# Overhead door closer

## Who it is for
Fitters and building-supply wholesalers who serve offices, schools and flats. They want one surface-mounted closer to stock for ordinary hinged doors. Its body sits at the top of the leaf and its arm reaches the frame.

## Goals
- One item for left- and right-hand doors, EN 1154 sizes 2 to 5 (leaves to 1,250 mm and 100 kg).
- Closing moment over the first 4 degrees, by size: 13–18, 18–26, 26–37 and 37–54 N m.
- At size 3, also fits with the body on the frame, push side, where the door is set back 20 to 65 mm.
- Doors open to 180 degrees.
- Closing speed and latching speed set separately by screwdriver. Latching covers only the last 5 to 20 degrees.
- A flung door is cushioned, starting between 65 and 85 degrees.
- A door forced either way by hand or wind breaks nothing.

## Limits
- Body at most 235 mm long and 45 mm out from the door. With anything below it, at most 75 mm high.
- Whatever is fixed to the frame starts at least 20 mm above the body, to clear the leaf's edge and the door gap. Nothing stands more than 50 mm above the body.
- Mass at most 2.2 kg.
- Fixed with M5 machine screws or 5 mm wood screws; those of the body are hidden. White.

## Conditions
- Works from −30 to +50 °C.
- Once set at 20 °C, closing takes 3 to 25 s anywhere from −15 to +40 °C.
- 500,000 cycles, as in EN 1154.

## Business
- 100,000 a year.
- Factory cost: 14 euros or less, packed.

The designer's answer:

**Leverage instead of a bigger spring**

The hardest demand is size 5: 37 N m on a door that is all but shut. The body may stand only 45 mm out, so the spring has to be slim, and the linkage must multiply it where the door needs it most.

I weigh two linkages. A single arm running in a rail looks tidier. With the shaft 275 mm from the hinge and a 250 mm arm, the shaft turns about 1 + 275/250 = 2.1 degrees for each degree of door near shut. At an assumed efficiency of 0.78, 37 N m then needs 37/(2.1 × 0.78) = 23 N m of preload, or 3 kN on a 7.5 mm pinion. A folding arm gives far more. With the size 3 mounting (shaft 135 mm and shoe 175 mm from the hinge, forearm 223 mm), the first degree of door turns the shaft 4.1 degrees. The ratio falls as the door opens, so the door gets lighter. I take the folding arm.

A rack and pinion turns the shaft's motion into piston travel. Twelve teeth of module 1.25 give a pitch radius of 7.5 mm, and 30 mm of stroke gives 30/7.5 = 4 rad, or 229 degrees. A size 3 door opened to 180 degrees uses 228. A larger pinion would need more stroke, and so longer springs and a longer body.

Two nested springs of opposite hand push with 770 N at rest and 1,725 N at full stroke. At size 3 the forearm is set so that the shaft is already wound 52 degrees when the door is shut. That is 6.8 mm of travel, 990 N and 7.4 N m, so the door gets 7.4 × 4.1 × 0.78 = 24 N m.

The usual way to cover several sizes is a screw that preloads the spring. Reaching 37 N m from the size 3 mounting would take 37/(4.1 × 0.78) = 11.6 N m at the shaft. That is 550 N more, or 17 mm of extra squeeze, and my springs have only about 10 mm left before they go solid. The body would grow, and an adjuster and its seal would eat into the 14 euros. Instead the fitter chooses the size by where body and shoe are screwed, with the shaft 120 to 275 mm from the hinge.

**Oil that sets the pace**

The piston runs in a 28 mm bore filled with oil but for 2.5% of air, which takes up the oil's expansion. Each piston head has a check ball. On closing, oil leaves the front chamber through the sweep valve. Near shut, the front head covers the sweep port and uncovers the latch valve's outlet, so the latch valve alone sets the last push. On opening, oil behind the piston leaves by a free port. After 19 mm the rear head covers it, and the oil must then pass the backcheck valve.

Oil thins as it warms, so a fixed gap would let the door speed up. Each brass valve stem therefore carries an acetal nose. At half a turn open, the nose is only 0.04 mm smaller than its 6 mm seat. From 20 to 40 °C acetal outgrows the aluminium there by about 0.01 mm, which takes back a quarter of the gap.

**When someone fights the door**

A relief ball in each piston head lifts at 75 bar. On a 616 mm² piston that is 4.6 kN, or 35 N m at the pinion. With the spring's 12.9 N m, the shaft sees 48 N m at most. The closing springs make only 28 bar, so the reliefs stay shut in normal use.

At 48 N m the teeth carry 6.4 kN and push the rack away with 6.4 × tan 20° = 2.3 kN. The rack is a thin roof over the piston's slot, so I add a third ground land behind it, which hands this force to the bore. Piston and pinion are 42CrMo4, with induction-hardened teeth. The piston is turned, slotted, broached and ground; the pinion is turned, hobbed and ground.

**A body from one extrusion**

Cast iron would bear the pressure, but the body alone would weigh about 2 kg and the closer about 3. Die-cast aluminium is light and affordable at this volume, but drilling and boring can open pores into oil at 80 bar, and a deep cored bore needs draft. I choose extruded 6061-T6. The section brings the 4 mm return gallery with it; drilled, that would be 52 diameters deep. It also brings the two lips that hold a slide-in ABS front plate over the fixing screws.

Round the end plug's O-ring only 3 mm of outer wall is left: 8 MPa × 15.5/3 = 41 MPa, which 6061-T6 bears easily. The piston has 0.03 mm of play. At −30 °C the aluminium closes in by about 0.015 mm, so the piston stays free.

The shaft comes out on both long sides. For a door of the other hand the body is turned over, and a snap-on cap hides the unused end. Each end runs in a needle bearing inside a steel housing screwed into the body. The M22 thread lets the 18 mm gear pass through.

**Arms that reach the frame**

The main arm is cranked upwards by 17.5 mm. A straight one would put the foot on the frame only 8 mm above the body; the crank makes it 25.5 mm.

The arm's worst moment comes on a shut door, where the two arms lie only 7 degrees apart. If the door is wrenched open so fast that the free port chokes, the relief allows about 42 N m there, and the forearm pulls with 42/(0.25 × sin 7.2°) = 1.3 kN. Its line runs 28.5 mm above the arm's hub end, which bends the arm flatwise with 38 N m. Size 5 asks for more. To open to 180 degrees it needs its shaft at about 157 mm, its shoe at 175 and a 246 mm forearm. The arms then lie only 4 degrees apart on a shut door, and wrenching it open pulls with 42/(0.25 × sin 4°) = 2.4 kN, which bends the arm with 68 N m. Its section modulus is about 119 mm³, so that makes 570 MPa, and C45 yields at about 490 even when quenched and tempered. So the arm is forged in 42CrMo4, then quenched and tempered to yield at about 900 MPa.

The forearm is a pressed steel channel with a tapped socket welded to its end. An M8 rod screws into it and sets the length from 206 to 324 mm; the push side needs up to 295. Rod, elbow pin and shoe rivet are cold-headed. The shoe is a stamped fork welded to a plate.

I buy the bearings, thrust washers, O-rings, glide ring, balls, cage pins, eye bush, elbow clip and arm screw.

**Putting it together**

Balls are driven into the drillings. The springs go in, then the piston with its ring and valves, held back by a fixture. The pinion passes through the piston's slot, held by its square at the arm's angle to pick the right tooth. Washers, bearing housings and end plug follow. Oil goes in under vacuum through the valve bores. The valves go in, the closer is tested, and two lugs are staked over each valve's mouth. The body is then sprayed white, together with its balls, end plug and bearing housings. Masks keep the lacquer off the shaft's ends and out of the valves' mouths, where a valve's head has only 0.05 mm of room all round. The valves' faces, the arm screw's head and the elbow clip are lacquered before they go on. The main arm is screwed on, the forearm is clipped to its elbow, and cap and front plate come last.

**Against the brief**

- *Both hands:* met.
- *Closing moment:* to be tested. I estimate 17–15, 24–19, 28–27 and 44–38 N m for sizes 2 to 5, and 25–18 on the push side with the door set back 40 mm, which leaves nothing in hand at its lower end. The figures for sizes 4 and 5 hold only where shaft and shoe sit now.
- *Push side, door set back 20 to 65 mm:* met for length, with forearms of 242 to 295 mm. I have figured closing moment, latching, cushioning and opening at 40 mm only; they have to be worked out at 20 and 65 too.
- *Opening to 180 degrees:* reached at sizes 2 and 3 on nominal sizes, but with only about 1 degree of shaft travel, or 0.1 to 0.2 mm of stroke, in hand, so the tolerances of stroke and mounting must be worked out before release; missed at size 4 (140), size 5 (110) and on the push side (130). The fitter must add a door stop. At sizes 4 and 5 shaft and shoe must sit nearer the hinge; the exact places, their closing moments and the load on elbow pin, arm screw (up to 68/5.6 = 12 kN, as the arm is prised off its shoulder) and bearing have to be worked out. At size 5 the forearm will pull on the pin with about 2.4 kN. It pulls 60 mm from the middle of the shaft, and the bearings sit 18.6 mm to either side of that, so the one on the arm's side gets 2.4 × (60 + 18.6)/37.2 = 5.1 kN, besides the tooth force. Will 130 degrees do for the buyer on the push side?
- *Separate speeds, latching range:* met by geometry, over the last 9 to 15 degrees; to be checked again for sizes 4 and 5 once they move.
- *Cushioning:* to be tested. I estimate that it starts at 71 to 83 degrees at sizes 2 to 4 and on the push side, but the air in the oil can shift that, and size 2 has only 2 degrees in hand. Missed at size 5, where it starts at 61, because one fixed port serves every mounting; the new places of sizes 4 and 5 must also put this between 65 and 85, as it starts later nearer the hinge. It slows a flung door but does not stop it.
- *Forced door:* limited to 48 N m at the shaft, provided a door stop halts the door before the piston reaches its end; to be tested, above all the needle bearing on the arm's side, which carries the forearm's overhung pull as well as the tooth force. Before that, the two must be added up and set against the bearing's static rating. The fitting instructions must call for that stop.
- *Body:* met, 210 mm long, 38.5 mm out, 61.7 mm high with the cap.
- *Above the body:* met, foot from 25.5 mm, highest point 41.4 mm.
- *Mass:* met, about 1.7 kg before some 70 ml of oil.
- *Screws:* met, with 5.5 mm holes; the body's screws lie under the front plate.
- *Colour:* met. Body, covers and arms are white. The end plug, arm screw, elbow clip, two valve heads and the bearing housing under the arm would show bare or plated metal, so their visible faces are lacquered white too.
- *Temperature:* to be tested. I estimate that a 6 s sweep takes 17 s at −15 °C and 6 s at 40 °C. At −30 °C it takes about 40 s unless the valves are opened, which is the weak end of the range.
- *500,000 cycles:* to be tested, above all the springs and the steel piston in its aluminium bore.
- *Cost:* not costed. The fixed spring, the extruded gallery and the drawn-cup bearings serve it.

The model below doesn't have the new places of sizes 4 and 5 yet. It must not be released before they are worked out and the buyer has answered on the push side.

design.py (build123d, millimetres) builds the pieces and their assembly, and ends with product, the parts list, where each made piece names the folder of its shop programs. Its other words: bodies: what moves as one, the first standing still; joins: how the copies of a body hold; joints: a tree, each at 0 in the pose drawn; after: joints that move first; holds_by: the pair that keeps a setting, or hand, or load; flexible: thin and springy; stops: copies that meet at the end of a range; couples: gears, screws, belts and cables; springs: their two ends; order: each copy with the way it comes from, and how far; show: about six seconds of the product at work; stands: false if it is held, hung or bolted down; mounted: what a wall, door or bench holds; set: formed after fitting; comes_out: pulls right out; yearly: how many are made in a year; spec: the ratings, loads, sizes and flows of such a product. Part 1 of 2:

FILE: design.py
"""Overhead door closer: rack and pinion, two closing speeds, backcheck, overload relief, scissor arm.

 Sizes are in the housing's frame: x along the body, y along the shaft.
The bore is filled with ISO VG 46 hydraulic oil of viscosity index 200, but for 2.5% of air that takes up its expansion to 50 C."""
from math import acos, atan2, cos, degrees, hypot, pi, radians, sin, sqrt, tan

from build123d import *


# Housing
LENGTH, WIDTH, HEIGHT, EDGE_R = 210, 55, 38.5, 0.5
END, SIDE = LENGTH / 2, WIDTH / 2
PLATE_T, PLATE_EDGE, PLATE_PLAY, LIP_Y, DOVETAIL = 1.5, 0.5, 0.6, 25.5, 1.1  # the front plate slides under two lips
DECK = HEIGHT - PLATE_T
SHAFT_X, AXIS_Z = 33, 18.5
BORE, BORE_END = 28, -16  # fine-bored to H7; the cone at its end stops the piston
SPRING_BORE, SPRING_SEAT = 27, -101  # blind, so that the end face is plain
BORE_STEP, BORE_LEAD_IN = (BORE - SPRING_BORE) / 2, 2
FIXINGS = [(x, y) for x in (-88, 49) for y in (-20.5, 20.5)]
FIXING_D, FIXING_HEAD, FIXING_SINK = 5.5, 9.8, 5.5  # for M5 screws ISO 4762 or 7045, or 5 mm pan-head wood screws
CATCH_X, CATCH_D, CATCH_H, CATCH_W = -97, 5, 1.2, 0.9  # a ramped rib under the plate clicks into a dimple

# Screwed-in plug and bearing housings: flange, O-ring neck, fine thread
FINE, FLANGE_T, RECESS, NECK_L, NECK_CUT = 1, 3, 3, 2.5, 1.4  # a flange's recess is so much wider than its thread
PLUG_M, PLUG_L, PLUG_CUP, PLUG_CUP_L = 30, 9, 13, 5.5
PLUG_SEAT, PLUG_TAPPED, PLUG_CORED = END - FLANGE_T, 11, 13
GLAND_M, GLAND_L, GLAND_SEAT, GLAND_TAPPED_TO = 22, 9.4, 23.5, 5
PLUG_FLANGE, GLAND_FLANGE = PLUG_M + RECESS - 0.2, GLAND_M + RECESS - 0.03  # a bearing housing is centred by its flange, in an H7 recess
BEARING_SEAT, BEARING_L, BEARING_SUNK = 15.96, 8, 0.5  # press seat for needle bearing HK1208; it closes the cup onto its journal
SEAL_D, SEAL_L, GLAND_LIP = 15.3, 2.8, 12.3
SEAL_AT = BEARING_SUNK + BEARING_L
WASHER_D, WASHER_T, END_FLOAT = 18, 1.2, 0.3  # a hardened washer DIN 988 S takes the shaft's thrust on each bearing housing
KEY_D, KEY_DEPTH, PLUG_KEY_R, GLAND_KEY_R = 2.5, 1.7, 12, 10  # holes for a pin spanner

# Pinion and rack: each flat of the squares faces a tooth
MODULE, TEETH, SHIFT, PRESSURE, BACKLASH = 1.25, 12, 0.3, 20, 0.12
PITCH_R, TIP_R, ROOT_FILLET = MODULE * TEETH / 2, 9, 0.45
ROOT_R, RACK_TIP = PITCH_R - MODULE * (1.25 - SHIFT), PITCH_R - MODULE * (1 - SHIFT)
GEAR_Y, JOURNAL_D, SHOULDER_Y = GLAND_SEAT - GLAND_L - WASHER_T - END_FLOAT / 2, 11.97, 27
SQUARE, SQUARE_PLAY, SHAFT_Y = 9, 0.1, 33
SQUARE_D, SHAFT_EDGE, SEAL_LEAD_IN = 11.2, 0.3, 1.4  # the corners pass inside the seal, and a 15 degree cone leads it onto the journal
CAP_GROOVE, CAP_GROOVE_AT, CAP_GROOVE_W = 10.4, 3, 1.6  # in the square's corners
SHAFT_M, SHAFT_TAPPED, SHAFT_DRILLED, ARM_SCREW_L = 6, 13, 16, 12

# Piston, measured from the shaft with the front head on the plug
PISTON_D, WAIST_D, FRONT_LAND, REAR_LAND, RAMP = BORE - 0.03, 27, 8.5, 5, 1.5
RACK_LAND_FROM, RACK_LAND_TO = -8, 38  # a third land backs the rack against the bore, and passes between the thrust washers
RACK_GAPS, RACK_FILLET = range(-2, 9), 0.55  # tooth gaps, counted from the one over the shaft
FRONT_EDGE, REAR_EDGE = (0.25, 1), (BORE_STEP, BORE_STEP)  # chamfers: deep, long
RING_GROOVE, RING_W, RING_AT, RING_BORE = 23.1, 2.2, 4.5, 26  # groove to ISO 7425-1 for a glide ring on an O-ring
FRONT, REAR = PLUG_SEAT - PLUG_L - SHAFT_X, -19
STROKE = SHAFT_X + REAR - BORE_END
TRAVEL = degrees(STROKE / PITCH_R)  # the shaft turns 229 degrees; a size 3 door that opens 180 takes 228
SLOT_REAR, SLOT_FRONT, SLOT_FLOOR, SLOT_R = -GLAND_M / 2 - 0.5, GLAND_M / 2 + 0.5 + STROKE, -TIP_R - 0.5, 1.5
NOSE_D, NOSE_L, NOSE_ROOT = 10, 5, 0.8
CHECK_BALL, CAGE_D, CAGE_L, CHECK_D, CAGE_PIN, CAGE_PIN_AT = 4, 5, 8, 3, 2, 2.5

# A relief ball in each piston head lifts at 75 bar, so a forced door puts 48 N m on the shaft at most; its screwed seat sets it
FRONT_RELIEF_Z, REAR_RELIEF_Z, RELIEF_M, RELIEF_PITCH, RELIEF_CORE = -8, -10.5, 4, 0.7, 3.3
FEED_W, FEED_DEPTH = 6, 1  # a channel leads oil under the springs' ends to the rear one
RELIEF_SUNK, RELIEF_TAPPED, RELIEF_DRILLED = 0.5, 7, 14.5  # depths
RELIEF_L, RELIEF_HOLE, RELIEF_SLOT, RELIEF_BALL, RELIEF_LIFT = 5, 1.2, 1, 2.5, 1
RELIEF_SPRING = 0.5, 3, 8, 8.9  # wire, outside, active coils, free length
RELIEF_BALL_AT = RELIEF_SUNK + RELIEF_L + sqrt(RELIEF_BALL**2 - RELIEF_HOLE**2) / 2
RELIEF_SPRING_AT = RELIEF_BALL_AT + sqrt(RELIEF_BALL**2 - (RELIEF_SPRING[1] - 2 * RELIEF_SPRING[0])**2) / 2
RELIEF_SPRING_L = RELIEF_DRILLED + 0.1 - RELIEF_SPRING_AT  # it stands in the drill's point

# Nested springs of opposite hand with ground ends, 770 N at rest and 1725 N fully wound: wire, outside, active coils, free length
SPRING_L = SHAFT_X + REAR - SPRING_SEAT
OUTER_SPRING, INNER_SPRING = (4.4, 26.4, 15, 137), (2.7, 16.6, 25.75, 146.5)

# Needle valves and their bores: three turns from shut to the staked stop, and a 6 s sweep at half a turn
VALVE_M, VALVE_PITCH, VALVE_BORE, VALVE_CORE, VALVE_SEAT, VALVE_LEAD_IN = 8, 0.75, 9, 7.2, 6, 0.4
VALVE_BORED, VALVE_TAPPED, VALVE_CORED = 8.5, 16.5, 24.5  # depths
VALVE_HEAD, VALVE_HEAD_L, VALVE_GROOVE, GROOVE_AT, GROOVE_W = 8.9, 5, 6.6, 2, 2.1
VALVE_NECK, VALVE_NECK_L, VALVE_THREAD_END, DRIVER_W, DRIVER_DEPTH = 6.8, 1.6, 12, 1.5, 1.2
VALVE_TURNS, VALVE_SET, VALVE_Y, LATCH_Z, SWEEP_Z = 3, 0.5, 20.5, AXIS_Z + 9, AXIS_Z - 9
STAKE_D, STAKE_T, STAKE_REACH = 2.4, 0.8, 0.9  # two lugs are punched over each mouth, so that no valve comes out
VALVE_SHUT = STAKE_T + VALVE_TURNS * VALVE_PITCH  # the depth of its head

# Each valve has an acetal nose, which swells as the oil thins: a sweep set to 6 s takes 17 s at -15 C and 6 s at 40 C
NEEDLE_ROOT, NEEDLE_TIP, TAPER_L, NEEDLE_CORE, NEEDLE_CORE_L = 6.1, 5.7, 4, 2.4, 5.5
SPIGOT_D, SPIGOT_NECK, SPIGOT_NECK_L, SPIGOT_L = 3, 2.2, 3.2, 5.5  # it is moulded over the stem's spigot

# Oil ways
PORT_D, PORT_L = 2, 18
SEAL_BALL, GALLERY_BALL, INLET_BALL, BALL_GRIP, BALL_SEAT_L = 3, 4.5, 5, 0.2, 2.8
DRILLING_D = SEAL_BALL - BALL_GRIP  # balls are driven in flush
LATCH_IN, LATCH_OUT = 87, 75
SWEEP_IN, SWEEP_OUT = 82, 55
BACKCHECK_Z = 17
BACKCHECK_X, GALLERY_Y, GALLERY_Z, GALLERY_D = -51, -14, 4.5, 4  # the gallery is extruded; it returns oil from the spring room to the pinion room
FREE_X, RETURN_X, RISER_Y, RISER_L = -3.5, 20, -12.5, 15  # the rear head covers the free port 1.7 mm before the backcheck bites, for the air

# Spindle cap
CAP_D, CAP_TOP_D, CAP_H, CAP_CROWN, CAP_DIMPLE = 23.6, 12.5, 7.2, 9, 4
CAP_WALL, COLLAR_D, COLLAR_T, FINGERS, SLIT = 1.2, SQUARE_D + 0.1, 0.8, 6, 1  # a slit collar snaps into the shaft's groove
BEAD, BEAD_SLOPE = 0.35, 25  # both flanks slope, so that the cap pulls off by hand

# Main arm
ARM_L, ARM_W, ARM_T, ARM_EDGE_R, ARM_DRAFT, LEAN = 250, 22, 6, 2.5, 14, 10
ARM_Y, CRANK_ANGLE, CRANK_R = 46, 70, 7
HUB_Y, CRANK_AT = 28.5, 12
BOSS_D = 17  # seats on the shaft's shoulder, round a square hole

# Elbow: a pin that is riveted in the main arm, and a plastic bush whose lugs lie in the sleeve's notches
PIN_DOME, PIN_DOME_H, BUSH_D, BUSH_LUG_W, BUSH_LUG_H = 11, 1.5, 13, 12.8, 4.5
PIN_D, PIN_TAIL, BUSH_SPIGOT, BUSH_WEB, PLAY = 8.5, 7, 11.5, 2.6, 0.4
CLIP_GROOVE, CLIP_D, CLIP_T, PIN_END = 7, 14, 0.9, 2.5  # E-clip DIN 6799 7: the arms part here for fitting and to set the forearm

# Forearm, measured from the elbow
FOREARM_L, FOREARM_Y = 223, 60
SLEEVE_W, SLEEVE_T, SLEEVE_R, TAPER_AT, SLEEVE_L, SLEEVE_TRIM = 22, 1.5, 4.5, 101, 120, 2
NOTCH_W, NOTCH_DEPTH = 13, 5
SOCKET_D, SOCKET_L = 12, 26
SOCKET_RELIEF, SOCKET_TAPPED = 8.5, 17  # the thread keeps clear of the weld
ROD_M, ROD_PITCH, ROD_L, ROD_THREAD = 8, 1.25, 195, 135  # the thread sets the forearm from 206 to 324
EYE_D, EYE_T, EYE_FLAT = 11, 5.6, 10
EYE_BUSH_D, EYE_BUSH_BORE, EYE_BUSH_L = 7, 5, 5  # wrapped bush ISO 3547

# Shoe: a fork welded on a plate
SHOE_T, SHOE_R, SHOE_GAP, LUG_W, LUG_H = 2.5, 1.25, 6.2, 11, 21
RIVET_HEAD, RIVET_HEAD_H, RIVET_GRIP = 8, 1.5, SHOE_GAP + 2 * SHOE_T
RIVET_D, RIVET_TAIL, TAIL_HEAD, TAIL_HEAD_H = EYE_BUSH_BORE - 0.05, 3.5, 5.5, 1.2  # its shoulder holds the lugs apart
SHOE_W, SHOE_HOLES, LUG_HOLES = 14, 35, (RIVET_D + 0.15, RIVET_TAIL + 0.1)

# The mounting sets the EN 1154 size
#   size   shaft, shoe from the hinge   forearm   closing N m over 0-4 degrees   latch, backcheck, door stop in degrees
#   2      120, 175                     210       17 to 15                       9, 83, 180
#   3      135, 175                     223       24 to 19                       9, 82, 180
#   4      210, 255                     243       28 to 27                       15, 71, 140
#   5      275, 310                     246       44 to 38                       11, 61, 110
#   3      230, 265                     266       25 to 18                       13, 75, 130
# The last is with the body on the frame, push side, at a reveal of 40; the forearm is 242 at a reveal of 20, and 295 at 65
DOOR_SHAFT, DOOR_SHOE = (135, AXIS_Z), (175, LUG_H)

DOWN = (Align.CENTER, Align.CENTER, Align.MAX)
UP = (Align.CENTER, Align.CENTER, Align.MIN)
POINT = tan(radians(31))  # a drill's point rises this much for each mm of radius


def mouth(at, out):
    """A place on a face; its z points out of the metal."""
    return Location(Plane(at, z_dir=out))


def drill(d, depth):
    """A drilled hole with its point, from z = 0 down."""
    with BuildPart() as tool:
        with BuildSketch(Plane.XZ):
            Polygon((0, 0), (0, -depth - POINT * d / 2), (d / 2, -depth), (d / 2, 0), align=None)
        revolve(axis=Axis.Z)
    return tool.part


# Each valve: its mouth, and the depth of the drilling behind its seat
VALVES = {
    "latch": (mouth((END, VALVE_Y, LATCH_Z), (1, 0, 0)), END - LATCH_OUT),
    "sweep": (mouth((END, VALVE_Y, SWEEP_Z), (1, 0, 0)), END - SWEEP_OUT),
    "backcheck": (mouth((BACKCHECK_X, -VALVE_Y, DECK), (0, 0, 1)), DECK - GALLERY_Z),
}
# Each drilling that a ball closes: its mouth, and its steps as (diameter, depth from the mouth)
GALLERY_ENDS = [(mouth((s * END, GALLERY_Y, GALLERY_Z), (s, 0, 0)), [(GALLERY_BALL - BALL_GRIP, GALLERY_BALL + 1)]) for s in (-1, 1)]
INLET = mouth((BACKCHECK_X, SIDE, BACKCHECK_Z), (0, 1, 0)), [(INLET_BALL - BALL_GRIP, SIDE + VALVE_Y - VALVE_CORE / 2)]  # across the spring room
DRILLINGS = [
    (mouth((BACKCHECK_X, -SIDE, GALLERY_Z), (0, -1, 0)), [(DRILLING_D, SIDE + GALLERY_Y)]),
    *[(mouth((x, RISER_Y, 0), (0, 0, -1)), [(DRILLING_D, GALLERY_Z + 1), (PORT_D, RISER_L)]) for x in (FREE_X, RETURN_X)],
    *[(mouth((x, SIDE, z), (0, 1, 0)), [(DRILLING_D, BALL_SEAT_L), (PORT_D, PORT_L)])
      for x, z in ((LATCH_IN, LATCH_Z), (LATCH_OUT, LATCH_Z), (SWEEP_IN, SWEEP_Z), (SWEEP_OUT, SWEEP_Z))],
]
# The cylinder as (diameter, x), from its lead-in to the cone at its end
CYLINDER = [(PLUG_M - FINE, PLUG_SEAT - PLUG_CORED), (BORE, PLUG_SEAT - PLUG_CORED - BORE_LEAD_IN), (BORE, BORE_END + BORE_STEP), (SPRING_BORE, BORE_END)]
PLUG_AT = mouth((PLUG_SEAT, 0, AXIS_Z), (1, 0, 0))
GLANDS_AT = [mouth((SHAFT_X, s * GLAND_SEAT, AXIS_Z), (0, s, 0)) for s in (1, -1)]


def housing_section():
    """The extrusion, with the oil gallery and a dovetail groove for the front plate."""
    with BuildSketch() as section:
        Rectangle(WIDTH, HEIGHT, align=(Align.CENTER, Align.MIN))
        fillet(section.vertices(), EDGE_R)
        Polygon((-LIP_Y - DOVETAIL, DECK), (LIP_Y + DOVETAIL, DECK), (LIP_Y, HEIGHT), (-LIP_Y, HEIGHT), align=None, mode=Mode.SUBTRACT)
        with Locations((GALLERY_Y, GALLERY_Z)):
            Circle(GALLERY_D / 2, mode=Mode.SUBTRACT)
    return section.sketch


def seat_for(thread, above, tapped):
    """The hole for a screwed-in piece: flange recess, O-ring bore with a lead-in, thread."""
    r = thread / 2
    with BuildPart() as tool:
        with BuildSketch(Plane.XZ):
            Polygon((0, above), (0, -tapped), (r, -tapped), (r, -NECK_L), (r + 0.5, -NECK_L), (r + 0.5, -0.5), (r + 0.8, 0), (r + RECESS / 2, 0), (r + RECESS / 2, above), align=None)
        revolve(axis=Axis.Z)
    return tool.part


def machined_housing():
    with BuildPart() as housing:
        with BuildSketch(Plane.YZ):
            add(housing_section())
        extrude(amount=END, both=True)
        with Locations(PLUG_AT):
            Cylinder(SPRING_BORE / 2, PLUG_SEAT - SPRING_SEAT, align=DOWN, mode=Mode.SUBTRACT)
            add(seat_for(PLUG_M, FLANGE_T, PLUG_TAPPED), mode=Mode.SUBTRACT)
        with BuildSketch(Plane.XY.offset(AXIS_Z)):
            Polygon((PLUG_SEAT, 0), (BORE_END, 0), *[(x, d / 2) for d, x in CYLINDER[::-1]], (PLUG_SEAT, (PLUG_M - FINE) / 2), align=None)
        revolve(axis=Axis((0, 0, AXIS_Z), (1, 0, 0)), mode=Mode.SUBTRACT)
        with Locations(*GLANDS_AT):
            add(seat_for(GLAND_M, SIDE - GLAND_SEAT, GLAND_SEAT - GLAND_TAPPED_TO), mode=Mode.SUBTRACT)
        for place, depth in VALVES.values():
            with Locations(place):
                for d, deep in (VALVE_BORE, VALVE_BORED), (VALVE_CORE, VALVE_CORED), (VALVE_SEAT, depth):
                    add(drill(d, deep), mode=Mode.SUBTRACT)
                Cylinder(VALVE_M / 2, VALVE_TAPPED, align=DOWN, mode=Mode.SUBTRACT)
                Cone(VALVE_BORE / 2, VALVE_BORE / 2 + VALVE_LEAD_IN, VALVE_LEAD_IN, align=DOWN, mode=Mode.SUBTRACT)
        for place, steps in *GALLERY_ENDS, INLET, *DRILLINGS:
            with Locations(place):
                for d, depth in steps:
                    add(drill(d, depth), mode=Mode.SUBTRACT)
        with Locations([(x, y, DECK) for x, y in FIXINGS]):
            CounterBoreHole(FIXING_D / 2, FIXING_HEAD / 2, FIXING_SINK)
        with Locations((CATCH_X, 0, DECK)):
            Cone(0, CATCH_D / 2, CATCH_D / 2, align=DOWN, mode=Mode.SUBTRACT)
    return housing.part


def make_housing():
    lug = (VALVE_BORE + STAKE_D) / 2 - STAKE_REACH
    with BuildPart() as housing:
        add(machined_housing())
        with Locations(*[place for place, _ in VALVES.values()]):
            with PolarLocations(lug, 2):
                Cylinder(STAKE_D / 2, STAKE_T, align=DOWN)
            with PolarLocations(lug + STAKE_D / 2, 2):  # the punch's marks
                Cone(0, STAKE_D / 2, STAKE_D / 2, align=DOWN, mode=Mode.SUBTRACT)
    return housing.part


def make_front_plate():
    top, foot = LIP_Y - 0.3, LIP_Y + DOVETAIL - PLATE_PLAY
    with BuildPart() as plate:
        with BuildSketch(Plane.YZ):
            Polygon((-foot, 0), (foot, 0), (foot, PLATE_EDGE), (top, PLATE_T), (-top, PLATE_T), (-foot, PLATE_EDGE), align=None)
        extrude(amount=END, both=True)
        with BuildSketch(Plane.XZ), Locations((CATCH_X, 0)):
            Trapezoid(CATCH_D - 0.2, CATCH_H, 45, rotation=180, align=(Align.CENTER, Align.MIN))
        extrude(amount=CATCH_W / 2, both=True)
    return plate.part


def screw_in(thread, length, flange_d, key_r):
    """The outside of plug and bearing housing; z = 0 is the flange's seat."""
    r, neck, flange = thread / 2, (thread - NECK_CUT) / 2, flange_d / 2
    with BuildPart() as piece:
        with BuildSketch(Plane.XZ):
            Polygon((0, -length), (r - 0.6, -length), (r, 0.6 - length), (r, -NECK_L), (neck, -NECK_L), (neck, 0), (flange, 0),
                    (flange, FLANGE_T - 0.3), (flange - 0.3, FLANGE_T), (0, FLANGE_T), align=None)
        revolve(axis=Axis.Z)
        with Locations((key_r, 0, FLANGE_T), (-key_r, 0, FLANGE_T)):
            add(drill(KEY_D, KEY_DEPTH), mode=Mode.SUBTRACT)
    return piece.part


def make_end_plug():
    with BuildPart() as plug:
        add(screw_in(PLUG_M, PLUG_L, PLUG_FLANGE, PLUG_KEY_R))
        with Locations((0, 0, -PLUG_L)):
            Cylinder(PLUG_CUP / 2, PLUG_CUP_L, align=UP, mode=Mode.SUBTRACT)
    return plug.part


def make_bearing_housing():
    with BuildPart() as gland:
        add(screw_in(GLAND_M, GLAND_L, GLAND_FLANGE, GLAND_KEY_R))
        with Locations((0, 0, -GLAND_L)):
            for d, depth in (BEARING_SEAT, SEAL_AT), (SEAL_D, SEAL_AT + SEAL_L), (GLAND_LIP, GLAND_L + FLANGE_T):
                Cylinder(d / 2, depth, align=UP, mode=Mode.SUBTRACT)
    return gland.part


def flank(r):
    """The point of a tooth's involute flank at radius r."""
    involute = lambda a: tan(a) - a
    alpha = radians(PRESSURE)
    half = (MODULE * (pi / 2 + 2 * SHIFT * tan(alpha)) - BACKLASH) / (2 * PITCH_R)
    turn = half + involute(alpha) - involute(acos(min(1, PITCH_R * cos(alpha) / r)))
    return r * cos(turn), r * sin(turn)

def make_pinion():
    base_r = PITCH_R * cos(radians(PRESSURE))
    with BuildSketch() as tooth:
        with BuildLine():
            side = ThreePointArc(flank(base_r), flank((base_r + TIP_R) / 2), flank(TIP_R))
            Polyline((0, 0), flank(ROOT_R), side @ 0)
            Line(side @ 1, (TIP_R, 0))
            mirror(about=Plane.XZ)
        make_face()
    with BuildPart() as pinion:
        with BuildSketch(Plane.XZ):
            corner = SQUARE_D / 2
            Polygon((0, 0), (JOURNAL_D / 2, 0), (JOURNAL_D / 2, SHOULDER_Y - SEAL_LEAD_IN), (corner, SHOULDER_Y),
                    (corner, SHAFT_Y - SHAFT_EDGE), (corner - SHAFT_EDGE, SHAFT_Y), (0, SHAFT_Y), align=None)
            mirror(about=Plane.XZ)
        revolve(axis=Axis.Z)
        with BuildSketch(Plane.XY.offset(SHOULDER_Y), -Plane.XY.offset(-SHOULDER_Y)):  # the drive squares
            Circle(TIP_R)
            Rectangle(SQUARE - SQUARE_PLAY, SQUARE - SQUARE_PLAY, mode=Mode.SUBTRACT)
        extrude(amount=SHAFT_Y - SHOULDER_Y, mode=Mode.SUBTRACT)
        with BuildSketch() as gear:
            Circle(ROOT_R)
            with PolarLocations(0, TEETH):
                add(tooth.sketch)
            fillet(gear.vertices().filter_by(lambda v: hypot(v.X, v.Y) < ROOT_R + 0.01), ROOT_FILLET)
        extrude(amount=GEAR_Y, both=True)
        with Locations(*[mouth((0, 0, s * SHAFT_Y), (0, 0, s)) for s in (1, -1)]):
            add(drill(SHAFT_M - 1, SHAFT_DRILLED), mode=Mode.SUBTRACT)
            Cylinder(SHAFT_M / 2, SHAFT_TAPPED, align=DOWN, mode=Mode.SUBTRACT)
            add(Pos(0, 0, -CAP_GROOVE_AT - CAP_GROOVE_W) * tube(SQUARE_D + 1, CAP_GROOVE, CAP_GROOVE_W), mode=Mode.SUBTRACT)
    return pinion.part

def rack_slot():
    """The piston's slot, with the rack along its top."""
    depth, wide = 2.25 * MODULE, MODULE * (pi / 2 + 2 * tan(radians(PRESSURE)))
    with BuildSketch() as slot:
        with Locations((SLOT_REAR, SLOT_FLOOR)):
            RectangleRounded(SLOT_FRONT - SLOT_REAR, RACK_TIP - SLOT_FLOOR, SLOT_R, align=Align.MIN)
        with Locations([(PITCH_R * radians(LEAN) + k * pi * MODULE, RACK_TIP) for k in RACK_GAPS]):
            Trapezoid(wide, depth, 90 - PRESSURE, align=(Align.CENTER, Align.MIN))
        fillet(slot.vertices().group_by(Axis.Y)[-1], RACK_FILLET)
    return slot.sketch


NOSES = [Location(Plane((x, 0, 0), x_dir=(0, 1, 0), z_dir=(s, 0, 0))) for x, s in ((FRONT + NOSE_L, 1), (REAR - NOSE_L, -1))]
CHECK_DEPTHS = FRONT + NOSE_L - SLOT_FRONT + 1, SLOT_REAR - REAR + NOSE_L + 1
RELIEFS = [mouth((FRONT, 0, FRONT_RELIEF_Z), (1, 0, 0)), mouth((REAR + FEED_DEPTH, 0, REAR_RELIEF_Z), (-1, 0, 0))]
VENT = RELIEFS[0], PORT_D, FRONT - SLOT_FRONT + 1  # on into the slot; the rear relief's bore opens into it as it is


def make_piston():
    r, waist, nose = PISTON_D / 2, WAIST_D / 2, NOSE_D / 2
    with BuildPart() as piston:
        with BuildSketch() as outline:
            Polygon((REAR - NOSE_L, 0), (FRONT + NOSE_L, 0), (FRONT + NOSE_L, nose), (FRONT, nose), (FRONT, r - FRONT_EDGE[0]), (FRONT - FRONT_EDGE[1], r),
                    (FRONT - FRONT_LAND, r), (FRONT - FRONT_LAND - RAMP, waist), (RACK_LAND_TO + RAMP, waist), (RACK_LAND_TO, r),
                    (RACK_LAND_FROM, r), (RACK_LAND_FROM - RAMP, waist), (REAR + REAR_LAND + RAMP, waist), (REAR + REAR_LAND, r),
                    (REAR + REAR_EDGE[1], r), (REAR, r - REAR_EDGE[0]), (REAR, nose), (REAR - NOSE_L, nose), align=None)
            fillet(outline.vertices().group_by(Axis.Y)[1].sort_by(Axis.X)[1:3], NOSE_ROOT)
            with Locations((FRONT - RING_AT, RING_GROOVE / 2)):
                Rectangle(RING_W, r, align=(Align.MAX, Align.MIN), mode=Mode.SUBTRACT)
        revolve(axis=Axis.X)
        with BuildSketch(Plane.XZ):
            add(rack_slot())
        extrude(amount=r, both=True, mode=Mode.SUBTRACT)
        with BuildSketch(Plane.YZ.offset(REAR)):
            SlotCenterPoint((0, REAR_RELIEF_Z - FEED_W), (0, REAR_RELIEF_Z), FEED_W)
        extrude(amount=FEED_DEPTH, mode=Mode.SUBTRACT)
        for place, depth in zip(NOSES, CHECK_DEPTHS):  # a check valve in each head
            with Locations(place):
                add([drill(CAGE_D, CAGE_L), drill(CHECK_D, depth)], mode=Mode.SUBTRACT)
            with Locations(place * Location((0, 0, -CAGE_PIN_AT), (0, 90, 0))):
                Cylinder(CAGE_PIN / 2, 2 * NOSE_D, mode=Mode.SUBTRACT)
        with Locations(*RELIEFS):
            add(drill(RELIEF_CORE, RELIEF_DRILLED), mode=Mode.SUBTRACT)
            Cylinder(RELIEF_M / 2, RELIEF_TAPPED, align=DOWN, mode=Mode.SUBTRACT)
        with Locations(VENT[0]):
            add(drill(*VENT[1:]), mode=Mode.SUBTRACT)
    return piston.part


def make_relief_seat():
    with BuildPart() as seat:
        Cylinder(RELIEF_M / 2, RELIEF_L, align=DOWN)
        chamfer(seat.edges().sort_by(Axis.Z)[0], 0.5)
        Hole(RELIEF_HOLE / 2)
        Box(2 * RELIEF_M, RELIEF_SLOT, RELIEF_SLOT, align=DOWN, mode=Mode.SUBTRACT)
    return seat.part


def make_valve():
    head, groove, neck, thread = VALVE_HEAD / 2, VALVE_GROOVE / 2, VALVE_NECK / 2, VALVE_M / 2
    start, end = -VALVE_HEAD_L - VALVE_NECK_L, -VALVE_THREAD_END
    with BuildPart() as valve:
        with BuildSketch(Plane.XZ):
            Polygon((0, 0), (0, end - SPIGOT_L), (SPIGOT_D / 2, end - SPIGOT_L), (SPIGOT_D / 2, end - SPIGOT_NECK_L), (SPIGOT_NECK / 2, end - SPIGOT_NECK_L), (SPIGOT_NECK / 2, end),
                    (thread - 0.5, end), (thread, end + 0.5), (thread, start), (neck, start), (neck, -VALVE_HEAD_L), (head, -VALVE_HEAD_L),
                    (head, -GROOVE_AT - GROOVE_W), (groove, -GROOVE_AT - GROOVE_W), (groove, -GROOVE_AT), (head, -GROOVE_AT), (head, 0), align=None)
        revolve(axis=Axis.Z)
        Box(2 * VALVE_HEAD, DRIVER_W, DRIVER_DEPTH, align=DOWN, mode=Mode.SUBTRACT)
    return valve.part


# The taper meets the seat's edge when the valve is shut
SEAT_AT = VALVE_CORED + POINT * (VALVE_CORE - VALVE_SEAT) / 2
NEEDLE_L = SEAT_AT - VALVE_SHUT - VALVE_THREAD_END + TAPER_L * (VALVE_SEAT - NEEDLE_TIP) / (NEEDLE_ROOT - NEEDLE_TIP)


def make_valve_nose():
    """z = 0 is the stem's shoulder."""
    with BuildPart() as nose:
        with BuildSketch(Plane.XZ):
            Polygon((0, 0), (0, NEEDLE_CORE_L - NEEDLE_L), (NEEDLE_CORE / 2 - 0.1, NEEDLE_CORE_L - NEEDLE_L), (NEEDLE_CORE / 2, -NEEDLE_L), (NEEDLE_TIP / 2, -NEEDLE_L),
                    (NEEDLE_ROOT / 2, TAPER_L - NEEDLE_L), (NEEDLE_TIP / 2, 0), align=None)
        revolve(axis=Axis.Z)
        with Locations((0, 0, VALVE_THREAD_END)):
            add(make_valve(), mode=Mode.SUBTRACT)
    return nose.part


def tube(outside, inside, length):
    with BuildPart() as piece:
        Cylinder(outside / 2, length, align=UP)
        Hole(inside / 2)
    return piece.part


def coil(spring, length):
    wire, outside = spring[:2]
    return tube(outside, outside - 2 * wire, length)


def make_outer_spring():
    return coil(OUTER_SPRING, SPRING_L)


def make_inner_spring():
    return coil(INNER_SPRING, SPRING_L)


def make_relief_spring():
    return coil(RELIEF_SPRING, RELIEF_SPRING_L)


def make_cap():
    r, top, under = CAP_D / 2, CAP_TOP_D / 2, CAP_H - CAP_WALL
    bore, bead, slope = COLLAR_D / 2, under - CAP_GROOVE_AT, BEAD / tan(radians(BEAD_SLOPE))
    tip = bead - CAP_GROOVE_W - 0.1
    with BuildPart() as cap:
        with BuildSketch(Plane.XZ):  # the collar
            Polygon((bore - 0.03, under + 0.2), (bore, bead), (bore - BEAD, bead - slope), (bore - BEAD, tip + slope), (bore, tip),
                    (bore + COLLAR_T - 0.1, tip), (bore + COLLAR_T, under + 0.2), align=None)
        revolve(axis=Axis.Z)
        with BuildSketch(Plane.XY.offset(tip)), PolarLocations(bore, FINGERS):
            Rectangle(4 * COLLAR_T, SLIT)
        extrude(amount=under - tip + 0.3, taper=1, mode=Mode.SUBTRACT)
        with BuildSketch(Plane.XZ):  # the dome
            with BuildLine():
                Polyline((0, under), (0, CAP_H - 0.4), (CAP_DIMPLE / 2 - 0.5, CAP_H - 0.4), (CAP_DIMPLE / 2, CAP_H), (top, CAP_H))
                RadiusArc((top, CAP_H), (r, 0), CAP_CROWN)
                Line((r, 0), (r - CAP_WALL, 0))
                RadiusArc((r - CAP_WALL, 0), (top, under), CAP_WALL - CAP_CROWN)
                Line((top, under), (0, under))
            make_face()
        revolve(axis=Axis.Z)
    return cap.part


def arm_line(before=0, after=0):
    """The middle of the cranked main arm, seen from its edge."""
    low, high = HUB_Y + ARM_T / 2, ARM_Y + ARM_T / 2
    run = (high - low) / tan(radians(CRANK_ANGLE))
    with BuildLine(Plane.XZ) as line:
        FilletPolyline((-before, low), (CRANK_AT, low), (CRANK_AT + run, high), (ARM_L + after, high), radius=CRANK_R)
    return line.wire()


def arm_section():
    """Rounded edges that slope away from the dies' parting."""
    w, t = ARM_W / 2, ARM_T / 2
    face = w - t * tan(radians(ARM_DRAFT))
    with BuildSketch() as section:
        Polygon((w, 0), (face, t), (-face, t), (-w, 0), (-face, -t), (face, -t), align=None)
        fillet(section.vertices().filter_by(lambda v: abs(v.Y) > 1), ARM_EDGE_R)
    return section.sketch


def arm_forging():
    with BuildPart() as forging:
        with BuildSketch(Plane((0, 0, HUB_Y + ARM_T / 2), x_dir=(0, 1, 0), z_dir=(1, 0, 0))):
            add(arm_section())
        sweep(path=arm_line())
        for x, y, turn in (0, HUB_Y, 90), (ARM_L, ARM_Y, -90):  # round ends
            with BuildSketch(Plane((x, 0, y + ARM_T / 2), x_dir=(0, turn, 0), z_dir=(turn, 0, 0))):
                add(arm_section())
                split(bisect_by=Plane.YZ)
            revolve(axis=Axis((x, 0, 0), (0, 0, 1)), revolution_arc=180)
        with Locations((0, 0, SHOULDER_Y)):
            Cone(BOSS_D / 2 - 1, BOSS_D / 2, ARM_T / 2, align=UP)
    return forging.part


def make_main_arm():
    with BuildPart() as arm:
        add(arm_forging())
        with BuildSketch():
            Rectangle(SQUARE, SQUARE)
            with Locations((ARM_L, 0)):
                Circle(PIN_TAIL / 2 + 0.05)
        extrude(amount=ARM_Y + ARM_T, mode=Mode.SUBTRACT)
    return arm.part


BUSH_L = FOREARM_Y + SOCKET_D / 2 - ARM_Y - ARM_T


def dome(d, height):
    """A low rivet head, standing on z = 0."""
    with BuildPart() as head:
        with BuildSketch(Plane.XZ):
            with BuildLine():
                Polyline((0, height), (0, 0), (d / 2, 0), (d / 2, 0.5))
                TangentArc((0, height), (d / 2, 0.5), tangent=(1, 0))
            make_face()
        revolve(axis=Axis.Z)
    return head.part


def make_elbow_pin():
    """z = 0 is the shoulder on the main arm; the tail is riveted over."""
    with BuildPart() as pin:
        Cylinder(PIN_TAIL / 2, ARM_T, align=DOWN)
        Cylinder(PIN_D / 2, BUSH_L + PLAY + PIN_END, align=UP)
        chamfer(pin.edges().sort_by(Axis.Z)[-1], 0.5)
        with Locations((0, 0, BUSH_L + PLAY)):
            add(tube(CLIP_D, CLIP_GROOVE, CLIP_T + 0.05), mode=Mode.SUBTRACT)
        with Locations(Location((0, 0, -ARM_T), (180, 0, 0))):
            add(dome(PIN_DOME, PIN_DOME_H))
    return pin.part


def make_elbow_bush():
    shoulder, spigot, foot, top = BUSH_L - SLEEVE_T, BUSH_SPIGOT / 2 - 0.1, PLAY / 2, BUSH_L + PLAY / 2
    rim, r = BUSH_L - SOCKET_D, BUSH_D / 2
    with BuildPart() as bush:
        with Locations((0, 0, rim)):  # the two lugs, on their web
            Cylinder(SLEEVE_W / 2, BUSH_WEB, align=UP)
            add(tube(SLEEVE_W, SLEEVE_W - 2 * SLEEVE_T, BUSH_LUG_H))
            Box(BUSH_LUG_W, 2 * SLEEVE_W, BUSH_LUG_H, align=UP, mode=Mode.INTERSECT)
        with BuildSketch(Plane.XZ):
            Polygon((0, foot), (r - 0.1, foot), (r, rim + BUSH_WEB), (r - 0.15, shoulder), (spigot, shoulder), (spigot, top), (0, top), align=None)
        revolve(axis=Axis.Z)
        with Locations((0, 0, foot)):
            Cone(PIN_D / 2 + 0.25, PIN_D / 2 + 0.12, BUSH_L, align=UP, mode=Mode.SUBTRACT)
    return bush.part


def sleeve_plan(inset):
    """The channel's outline, drawn on past its narrow end; x runs from the elbow."""
    half, end, past = SLEEVE_W / 2 - inset, SOCKET_D / 2 - inset, SLEEVE_L + 20
    with BuildSketch() as plan:
        with BuildLine():
            for s in 1, -1:
                FilletPolyline((0, s * half), (TAPER_AT, s * half), (SLEEVE_L - 1.5, s * end), (past, s * end), radius=12)
            ThreePointArc((0, half), (-half, 0), (0, -half))
            Line((past, end), (past, -end))
        make_face()
    return plan.sketch


def sleeve_form(inset, top):
    """The outside of the pressed channel, or its inside."""
    with BuildPart() as form:
        with BuildSketch(Plane.XY.offset(inset)):
            add(sleeve_plan(inset))
        extrude(amount=top - inset)
        fillet(form.edges().group_by(Axis.Z)[0].sort_by(Axis.X)[:-1], SLEEVE_R - inset)
    return form.part


def make_sleeve():
    with BuildPart() as sleeve:
        add(sleeve_form(0, SOCKET_D))
        add(sleeve_form(SLEEVE_T, SOCKET_D + 1), mode=Mode.SUBTRACT)
        split(bisect_by=Plane.YZ.offset(SLEEVE_L), keep=Keep.BOTTOM)
        with BuildSketch(Plane.XZ):
            Polygon((TAPER_AT, SOCKET_D), (SLEEVE_L, SOCKET_D - SLEEVE_TRIM), (SLEEVE_L, SOCKET_D), align=None)
            with Locations((0, SOCKET_D)):
                RectangleRounded(NOTCH_W, 2 * NOTCH_DEPTH, 1)
        extrude(amount=SLEEVE_W, both=True, mode=Mode.SUBTRACT)
        Hole(BUSH_SPIGOT / 2)
    return sleeve.part


def make_socket():
    with BuildPart() as socket:
        add(tube(SOCKET_D, ROD_M, SOCKET_L))
        with Locations((0, 0, SOCKET_L)):
            add(drill(SOCKET_RELIEF, SOCKET_L - SOCKET_TAPPED), mode=Mode.SUBTRACT)
    return socket.part


def rod_shank():
    """The rod from its eye to the thread's run-out, as (r, z); z = 0 is the eye's centre."""
    r, eye, start = ROD_M / 2, EYE_D / 2, ROD_L - ROD_THREAD
    return [(eye, 0), (eye, 3), (r, 7), (r, start - 1), (r - 0.325 * ROD_PITCH, start)]


def make_rod():
    r = ROD_M / 2
    with BuildPart() as rod:
        with BuildSketch(Plane.XZ):
            with BuildLine():
                Polyline(*rod_shank(), (r, ROD_L - ROD_THREAD + 0.4), (r, ROD_L - 1), (r - 1, ROD_L), (0, ROD_L), (0, -EYE_D / 2))
                RadiusArc((0, -EYE_D / 2), (EYE_D / 2, 0), -EYE_D / 2)
            make_face()
        revolve(axis=Axis.Z)
        with Locations([(s * EYE_T, 0, EYE_FLAT) for s in (1, -1)]):
            Box(EYE_T, 2 * EYE_D, 2 * EYE_FLAT, align=DOWN, mode=Mode.SUBTRACT)
        Cylinder(EYE_BUSH_D / 2, EYE_D, rotation=(0, 90, 0), mode=Mode.SUBTRACT)
    return rod.part


def make_shoe_fork():
    """z = 0 is the face of the door frame."""
    outer = SHOE_GAP / 2 + SHOE_T
    with BuildPart() as fork:
        with BuildSketch(Plane.YZ):
            with Locations((0, SHOE_T)):
                RectangleRounded(2 * outer, 3 * LUG_H, SHOE_R + SHOE_T, align=(Align.CENTER, Align.MIN))
            with Locations((0, 2 * SHOE_T)):
                RectangleRounded(SHOE_GAP, 3 * LUG_H, SHOE_R, align=(Align.CENTER, Align.MIN), mode=Mode.SUBTRACT)
        extrude(amount=LUG_W, both=True)
        with BuildSketch(Plane.XZ):  # the lugs' outline
            SlotCenterToCenter(2 * LUG_H, LUG_W, rotation=90)
        extrude(amount=2 * outer, both=True, mode=Mode.INTERSECT)
        for d, side in zip(LUG_HOLES, (-1, 1)):
            with Locations(mouth((0, side * outer, LUG_H), (0, side, 0))):
                Cylinder(d / 2, outer, align=DOWN, mode=Mode.SUBTRACT)
    return fork.part


def make_shoe_plate():
    with BuildPart() as plate:
        with BuildSketch():
            SlotCenterToCenter(SHOE_HOLES, SHOE_W)
            with GridLocations(SHOE_HOLES, 0, 2, 1):
                Circle(FIXING_D / 2, mode=Mode.SUBTRACT)
        extrude(amount=SHOE_T)
    return plate.part


def make_shoe_rivet():
    """z = 0 is under its head; the tail is riveted over on the far lug."""
    with BuildPart() as rivet:
        add(dome(RIVET_HEAD, RIVET_HEAD_H))
        Cylinder(RIVET_D / 2, RIVET_GRIP - SHOE_T, align=DOWN)
        Cylinder(RIVET_TAIL / 2, RIVET_GRIP, align=DOWN)
        with Locations(Location((0, 0, -RIVET_GRIP), (180, 0, 0))):
            add(dome(TAIL_HEAD, TAIL_HEAD_H))
    return rivet.part


# Standard parts
def o_ring(bore, cord):
    return Torus((bore + cord) / 2, cord / 2)


def make_arm_screw():
    with BuildPart() as screw:
        with BuildSketch():
            RegularPolygon(5, 6, major_radius=False)
        extrude(amount=6.6)
        Cylinder(7.1, 1.5, align=UP)
        Cylinder(SHAFT_M / 2, ARM_SCREW_L, align=DOWN)
    return screw.part


def make_elbow_clip():
    with BuildPart() as clip:
        add(tube(CLIP_D, CLIP_GROOVE, CLIP_T))
        Box(CLIP_D, 0.85 * CLIP_GROOVE, 2 * CLIP_T, align=(Align.MIN, Align.CENTER, Align.CENTER), mode=Mode.SUBTRACT)
    return clip.part


# Places in the product, where the body lies along y
BODY = Rot(0, 0, 90)
ON_PISTON = BODY * Pos(SHAFT_X, 0, AXIS_Z)
ON_SHAFT = ON_PISTON * Rot(0, LEAN, 0) * Location(Plane.ZX)
ON_ELBOW = ON_SHAFT * Pos(ARM_L, 0, ARM_Y + ARM_T)
ON_FOREARM = Pos((ON_SHAFT * Pos(ARM_L, 0, FOREARM_Y)).position)
ON_PIVOT = ON_FOREARM * Pos(0, 0, -FOREARM_L)
ON_PLUG, ON_GLANDS = BODY * PLUG_AT, [BODY * place for place in GLANDS_AT]
ON_SPRINGS = BODY * mouth((SPRING_SEAT, 0, AXIS_Z), (1, 0, 0))
ON_DRILLINGS = [BODY * place for place, _ in DRILLINGS]
ON_GALLERY_ENDS = [BODY * place for place, _ in GALLERY_ENDS]

ON_VALVES = [BODY * place * Pos(0, 0, VALVE_SET * VALVE_PITCH - VALVE_SHUT) for place, _ in VALVES.values()]
ON_RING = ON_PISTON * mouth((FRONT - RING_AT - RING_W / 2, 0, 0), (1, 0, 0))
BALL_SEATED = CAGE_L + POINT * (CAGE_D - CHECK_D) / 2 - sqrt(CHECK_BALL**2 - CHECK_D**2) / 2
BALL_LIFT = BALL_SEATED - CAGE_PIN_AT - (CAGE_PIN + CHECK_BALL) / 2
ON_CHECKS = [ON_PISTON * place * Pos(0, 0, -BALL_SEATED) for place in NOSES]
ON_RELIEFS = [ON_PISTON * place for place in RELIEFS]
ROD_IN = ROD_L - (FOREARM_L - SLEEVE_L - SOCKET_L)

if __name__ == "__main__":
    gland, valve, nose, ball = make_bearing_housing(), make_valve(), make_valve_nose(), Sphere(SEAL_BALL / 2)
    assembly = Compound(children=[
        BODY * make_housing(),  # Housing-1
        BODY * Pos(0, 0, DECK) * make_front_plate(),  # Front plate-1
        *[place * Pos(0, 0, -SEAL_BALL / 2) * ball for place in ON_DRILLINGS],  # Sealing ball
        *[place * Pos(0, 0, -GALLERY_BALL / 2) * Sphere(GALLERY_BALL / 2) for place in ON_GALLERY_ENDS],  # Gallery ball
        BODY * INLET[0] * Pos(0, 0, -INLET_BALL / 2) * Sphere(INLET_BALL / 2),  # Inlet ball-1

        ON_PLUG * make_end_plug(),  # End plug-1
        ON_PLUG * Pos(0, 0, -NECK_L / 2) * o_ring(28, 1.5),  # Plug ring-1
        *[place * gland for place in ON_GLANDS],  # Bearing housing
        *[place * Pos(0, 0, -NECK_L / 2) * o_ring(20, 1.5) for place in ON_GLANDS],  # Housing ring
        *[place * Pos(0, 0, BEARING_SUNK - GLAND_L) * tube(16, 12, BEARING_L) for place in ON_GLANDS],  # Needle bearing
        *[place * Pos(0, 0, -GLAND_L - WASHER_T) * tube(WASHER_D, 12.1, WASHER_T) for place in ON_GLANDS],  # Thrust washer
        *[place * Pos(0, 0, SEAL_AT + SEAL_L / 2 - GLAND_L) * o_ring(11.5, 2) for place in ON_GLANDS],  # Shaft seal
        *[place * valve for place in ON_VALVES],  # Valve
        *[place * Pos(0, 0, -VALVE_THREAD_END) * nose for place in ON_VALVES],  # Valve nose
        *[place * Pos(0, 0, -GROOVE_AT - GROOVE_W / 2) * o_ring(6.5, 1.5) for place in ON_VALVES],  # Valve ring
        ON_SPRINGS * make_outer_spring(),  # Outer spring-1
        ON_SPRINGS * make_inner_spring(),  # Inner spring-1
        ON_PISTON * make_piston(),  # Piston-1
        ON_RING * o_ring(23, 1.8),  # Piston O-ring-1
        ON_RING * Pos(0, 0, 0.05 - RING_W / 2) * tube(BORE, RING_BORE, RING_W - 0.1),  # Glide ring-1
        *[place * Sphere(CHECK_BALL / 2) for place in ON_CHECKS],  # Check ball
        *[ON_PISTON * place * Location((-5, 0, -CAGE_PIN_AT), (0, 90, 0)) * tube(CAGE_PIN, 1.2, 10) for place in NOSES],  # Cage pin
        *[place * Pos(0, 0, -RELIEF_SUNK) * make_relief_seat() for place in ON_RELIEFS],  # Relief seat
        *[place * Pos(0, 0, -RELIEF_BALL_AT) * Sphere(RELIEF_BALL / 2) for place in ON_RELIEFS],  # Relief ball
        *[place * Pos(0, 0, -RELIEF_SPRING_AT - RELIEF_SPRING_L) * make_relief_spring() for place in ON_RELIEFS],  # Relief spring
        ON_SHAFT * make_pinion(),  # Pinion-1
        ON_SHAFT * Location((0, 0, CAP_H - CAP_WALL - SHAFT_Y), (180, 0, 0)) * make_cap(),  # Cap-1
        ON_SHAFT * make_main_arm(),  # Main arm-1
        ON_SHAFT * Pos(0, 0, HUB_Y + ARM_T) * make_arm_screw(),  # Arm screw-1
        ON_ELBOW * make_elbow_pin(),  # Elbow pin-1
        ON_ELBOW * Pos(0, 0, BUSH_L + PLAY) * make_elbow_clip(),  # Elbow clip-1
        ON_FOREARM * Location((BUSH_L - SOCKET_D / 2, 0, 0), (0, -90, 0)) * make_elbow_bush(),  # Elbow bush-1
        ON_FOREARM * Location((-SOCKET_D / 2, 0, 0), (0, 90, 0)) * make_sleeve(),  # Sleeve-1
        ON_FOREARM * Pos(0, 0, -SLEEVE_L - SOCKET_L) * make_socket(),  # Socket-1
        ON_PIVOT * Rot(0, 0, 90) * make_rod(),  # Rod-1
        ON_PIVOT * Location((0, EYE_BUSH_L / 2, 0), (90, 0, 0)) * tube(EYE_BUSH_D, EYE_BUSH_BORE, EYE_BUSH_L),  # Eye bush-1
        ON_PIVOT * Pos(0, 0, -LUG_H) * make_shoe_fork(),  # Shoe fork-1
        ON_PIVOT * Pos(0, 0, -LUG_H) * make_shoe_plate(),  # Shoe plate-1
        ON_PIVOT * Location((0, -RIVET_GRIP / 2, 0), (90, 0, 0)) * make_shoe_rivet(),  # Shoe rivet-1
    ])


def door(angle):
    """The joints' values with the door open so far."""
    a, (u, v) = radians(angle), DOOR_SHOE
    dx, dy = u * cos(a) + v * sin(a) - DOOR_SHAFT[0], v * cos(a) - u * sin(a) - DOOR_SHAFT[1]
    span = hypot(dx, dy)
    arm = 90 - degrees(atan2(dy, dx) + acos((ARM_L**2 + span**2 - FOREARM_L**2) / (2 * ARM_L * span)))
    spread = degrees(acos((ARM_L**2 + FOREARM_L**2 - span**2) / (2 * ARM_L * FOREARM_L)))
    return {"shaft": round(arm + LEAN), "elbow": round(spread + LEAN), "shoe": round(angle + spread - arm)}


def copies(name, count):
    return [f"{name}-{k + 1}" for k in range(count)]


def outward(place, way=1):
    return [round(way * v, 6) for v in Plane(place).z_dir]


def thread(male, d, pitch, start, end, place=Location()):
    return {"male": male, "d": d, "pitch": pitch, "from": (place * Pos(0, 0, start)).position, "to": (place * Pos(0, 0, end)).position}


def oil_way(start, end, valve, opened, shut, **rest):
    """Oil passes a valve from one place along the bore to another."""
    return {"of": "oil", "bar": 75, "bore": 1, "in": [0, start, AXIS_Z], "out": [0, end, AXIS_Z], "open": {valve: opened, **rest}, "shut": {valve: shut, **rest}}


CHAMBER = PLUG_SEAT - PLUG_L + PLUG_CUP_L - 1  # in the plug's cup
SHUT, OPEN = -360 * VALVE_SET, 360 * (VALVE_TURNS - VALVE_SET)
SHOE_SWING = 119.5  # until the rod meets the plate
WHITE = "#f1f1ee paint"
product = {
    "name": "Overhead door closer",
    "yearly": 100000,
    "pieces": {
        "Housing": {"folder": "housing", "material": "aluminium 6061-T6", "finish": WHITE, "set": True, "threads": [
            thread(False, PLUG_M, FINE, -NECK_L, -PLUG_TAPPED, PLUG_AT),
            *[thread(False, GLAND_M, FINE, -NECK_L, -GLAND_L, place) for place in GLANDS_AT],
            *[thread(False, VALVE_M, VALVE_PITCH, -VALVE_BORED, -VALVE_TAPPED, place) for place, _ in VALVES.values()]]},
        "Front plate": {"folder": "front_plate", "material": "ABS", "finish": "#f1f1ee plastic", "flexible": True},  # it bows over its catch
        "Cap": {"folder": "cap", "material": "PP", "finish": "#f1f1ee plastic"},
        "End plug": {"folder": "end_plug", "material": "aluminium 6061-T6", "finish": WHITE, "threads": [thread(True, PLUG_M, FINE, -NECK_L, -PLUG_L)]},  # painted over on the filled body
        "Bearing housing": {"folder": "bearing_housing", "material": "free-cutting steel 11SMnPb30", "finish": WHITE,  # zinc-plated, and its flange painted over on the filled body
                            "threads": [thread(True, GLAND_M, FINE, -NECK_L, -GLAND_L)]},
        "Valve": {"folder": "valve", "material": "brass C360", "finish": WHITE,  # on the head's face only
                  "threads": [thread(True, VALVE_M, VALVE_PITCH, -VALVE_HEAD_L - VALVE_NECK_L, -VALVE_THREAD_END)]},
        "Valve nose": {"folder": "valve_nose", "material": "acetal (POM)", "finish": "white plastic"},
        "Piston": {"folder": "piston", "material": "alloy steel 42CrMo4", "finish": "steel",
                   "threads": [thread(False, RELIEF_M, RELIEF_PITCH, 0, -RELIEF_TAPPED, place) for place in RELIEFS]},
        "Relief seat": {"folder": "relief_seat", "material": "brass C360", "finish": "brass", "threads": [thread(True, RELIEF_M, RELIEF_PITCH, 0, -RELIEF_L)]},
        "Relief spring": {"folder": "relief_spring", "material": "spring steel", "finish": "steel"},
        "Pinion": {"folder": "pinion", "material": "alloy steel 42CrMo4", "finish": "steel"},
        "Outer spring": {"folder": "outer_spring", "material": "spring steel", "finish": "steel"},
        "Inner spring": {"folder": "inner_spring", "material": "spring steel", "finish": "steel"},
        "Main arm": {"folder": "main_arm", "material": "alloy steel 42CrMo4", "finish": WHITE},
        "Elbow pin": {"folder": "elbow_pin", "material": "cold-heading steel C10C", "finish": WHITE, "set": True},
        "Elbow bush": {"folder": "elbow_bush", "material": "acetal (POM)", "finish": "#f1f1ee plastic"},
        "Sleeve": {"folder": "sleeve", "material": "steel DC01", "finish": WHITE},
        "Socket": {"folder": "socket", "material": "mild steel S235", "finish": WHITE, "threads": [thread(False, ROD_M, ROD_PITCH, 0, SOCKET_TAPPED)]},
        "Rod": {"folder": "rod", "material": "cold-heading steel C10C", "finish": WHITE, "threads": [thread(True, ROD_M, ROD_PITCH, ROD_L - ROD_THREAD, ROD_L)]},
        "Shoe fork": {"folder": "shoe_fork", "material": "steel DC01", "finish": WHITE},
        "Shoe plate": {"folder": "shoe_plate", "material": "structural steel S355", "finish": WHITE},
        "Shoe rivet": {"folder": "shoe_rivet", "material": "cold-heading steel C10C", "finish": WHITE, "set": True},
        "Sealing ball": {"bought": "BALL 3", "finish": WHITE},  # the balls are bought bare, and painted over on the filled body
        "Gallery ball": {"bought": "BALL 4.5", "finish": WHITE},
        "Inlet ball": {"bought": "BALL 5", "finish": WHITE},
        "Check ball": {"bought": "BALL 4"},
        "Relief ball": {"bought": "BALL 2.5"},
        "Cage pin": {"bought": "spring pin ISO 8752 2 x 10", "material": "spring steel", "finish": "blackened steel", "grams": 0.2},
        "Needle bearing": {"bought": "drawn-cup needle bearing HK1208", "material": "bearing steel 100Cr6", "finish": "steel", "grams": 4},
        "Thrust washer": {"bought": "hardened support washer DIN 988 S 12 x 18 x 1.2", "material": "spring steel", "finish": "steel", "grams": 1.3},
        "Eye bush": {"bought": "PTFE-lined wrapped bush ISO 3547 5 x 7 x 5", "material": "phosphor bronze", "finish": "bronze", "grams": 0.7},
        "Elbow clip": {"bought": "DIN6799 7", "finish": WHITE},
        "Glide ring": {"bought": "polyurethane piston glide ring 28 x 26 x 2.1", "material": "TPU", "finish": "yellow plastic", "grams": 0.2},
        "Piston O-ring": {"bought": "ORING 23x1.8", "material": "rubber NBR"},
        "Plug ring": {"bought": "ORING 28x1.5", "material": "rubber NBR"},
        "Housing ring": {"bought": "ORING 20x1.5", "material": "rubber NBR"},
        "Shaft seal": {"bought": "ORING 11.5x2", "material": "rubber NBR"},
        "Valve ring": {"bought": "ORING 6.5x1.5", "material": "rubber NBR"},
        "Arm screw": {"bought": "serrated hexagon flange screw DIN 6921 M6 x 12", "material": "bolt steel 23MnB4", "finish": WHITE, "grams": 7,  # zinc-plated, and lacquered on its head
                      "threads": [thread(True, SHAFT_M, 1, 0, -ARM_SCREW_L)]},
    },
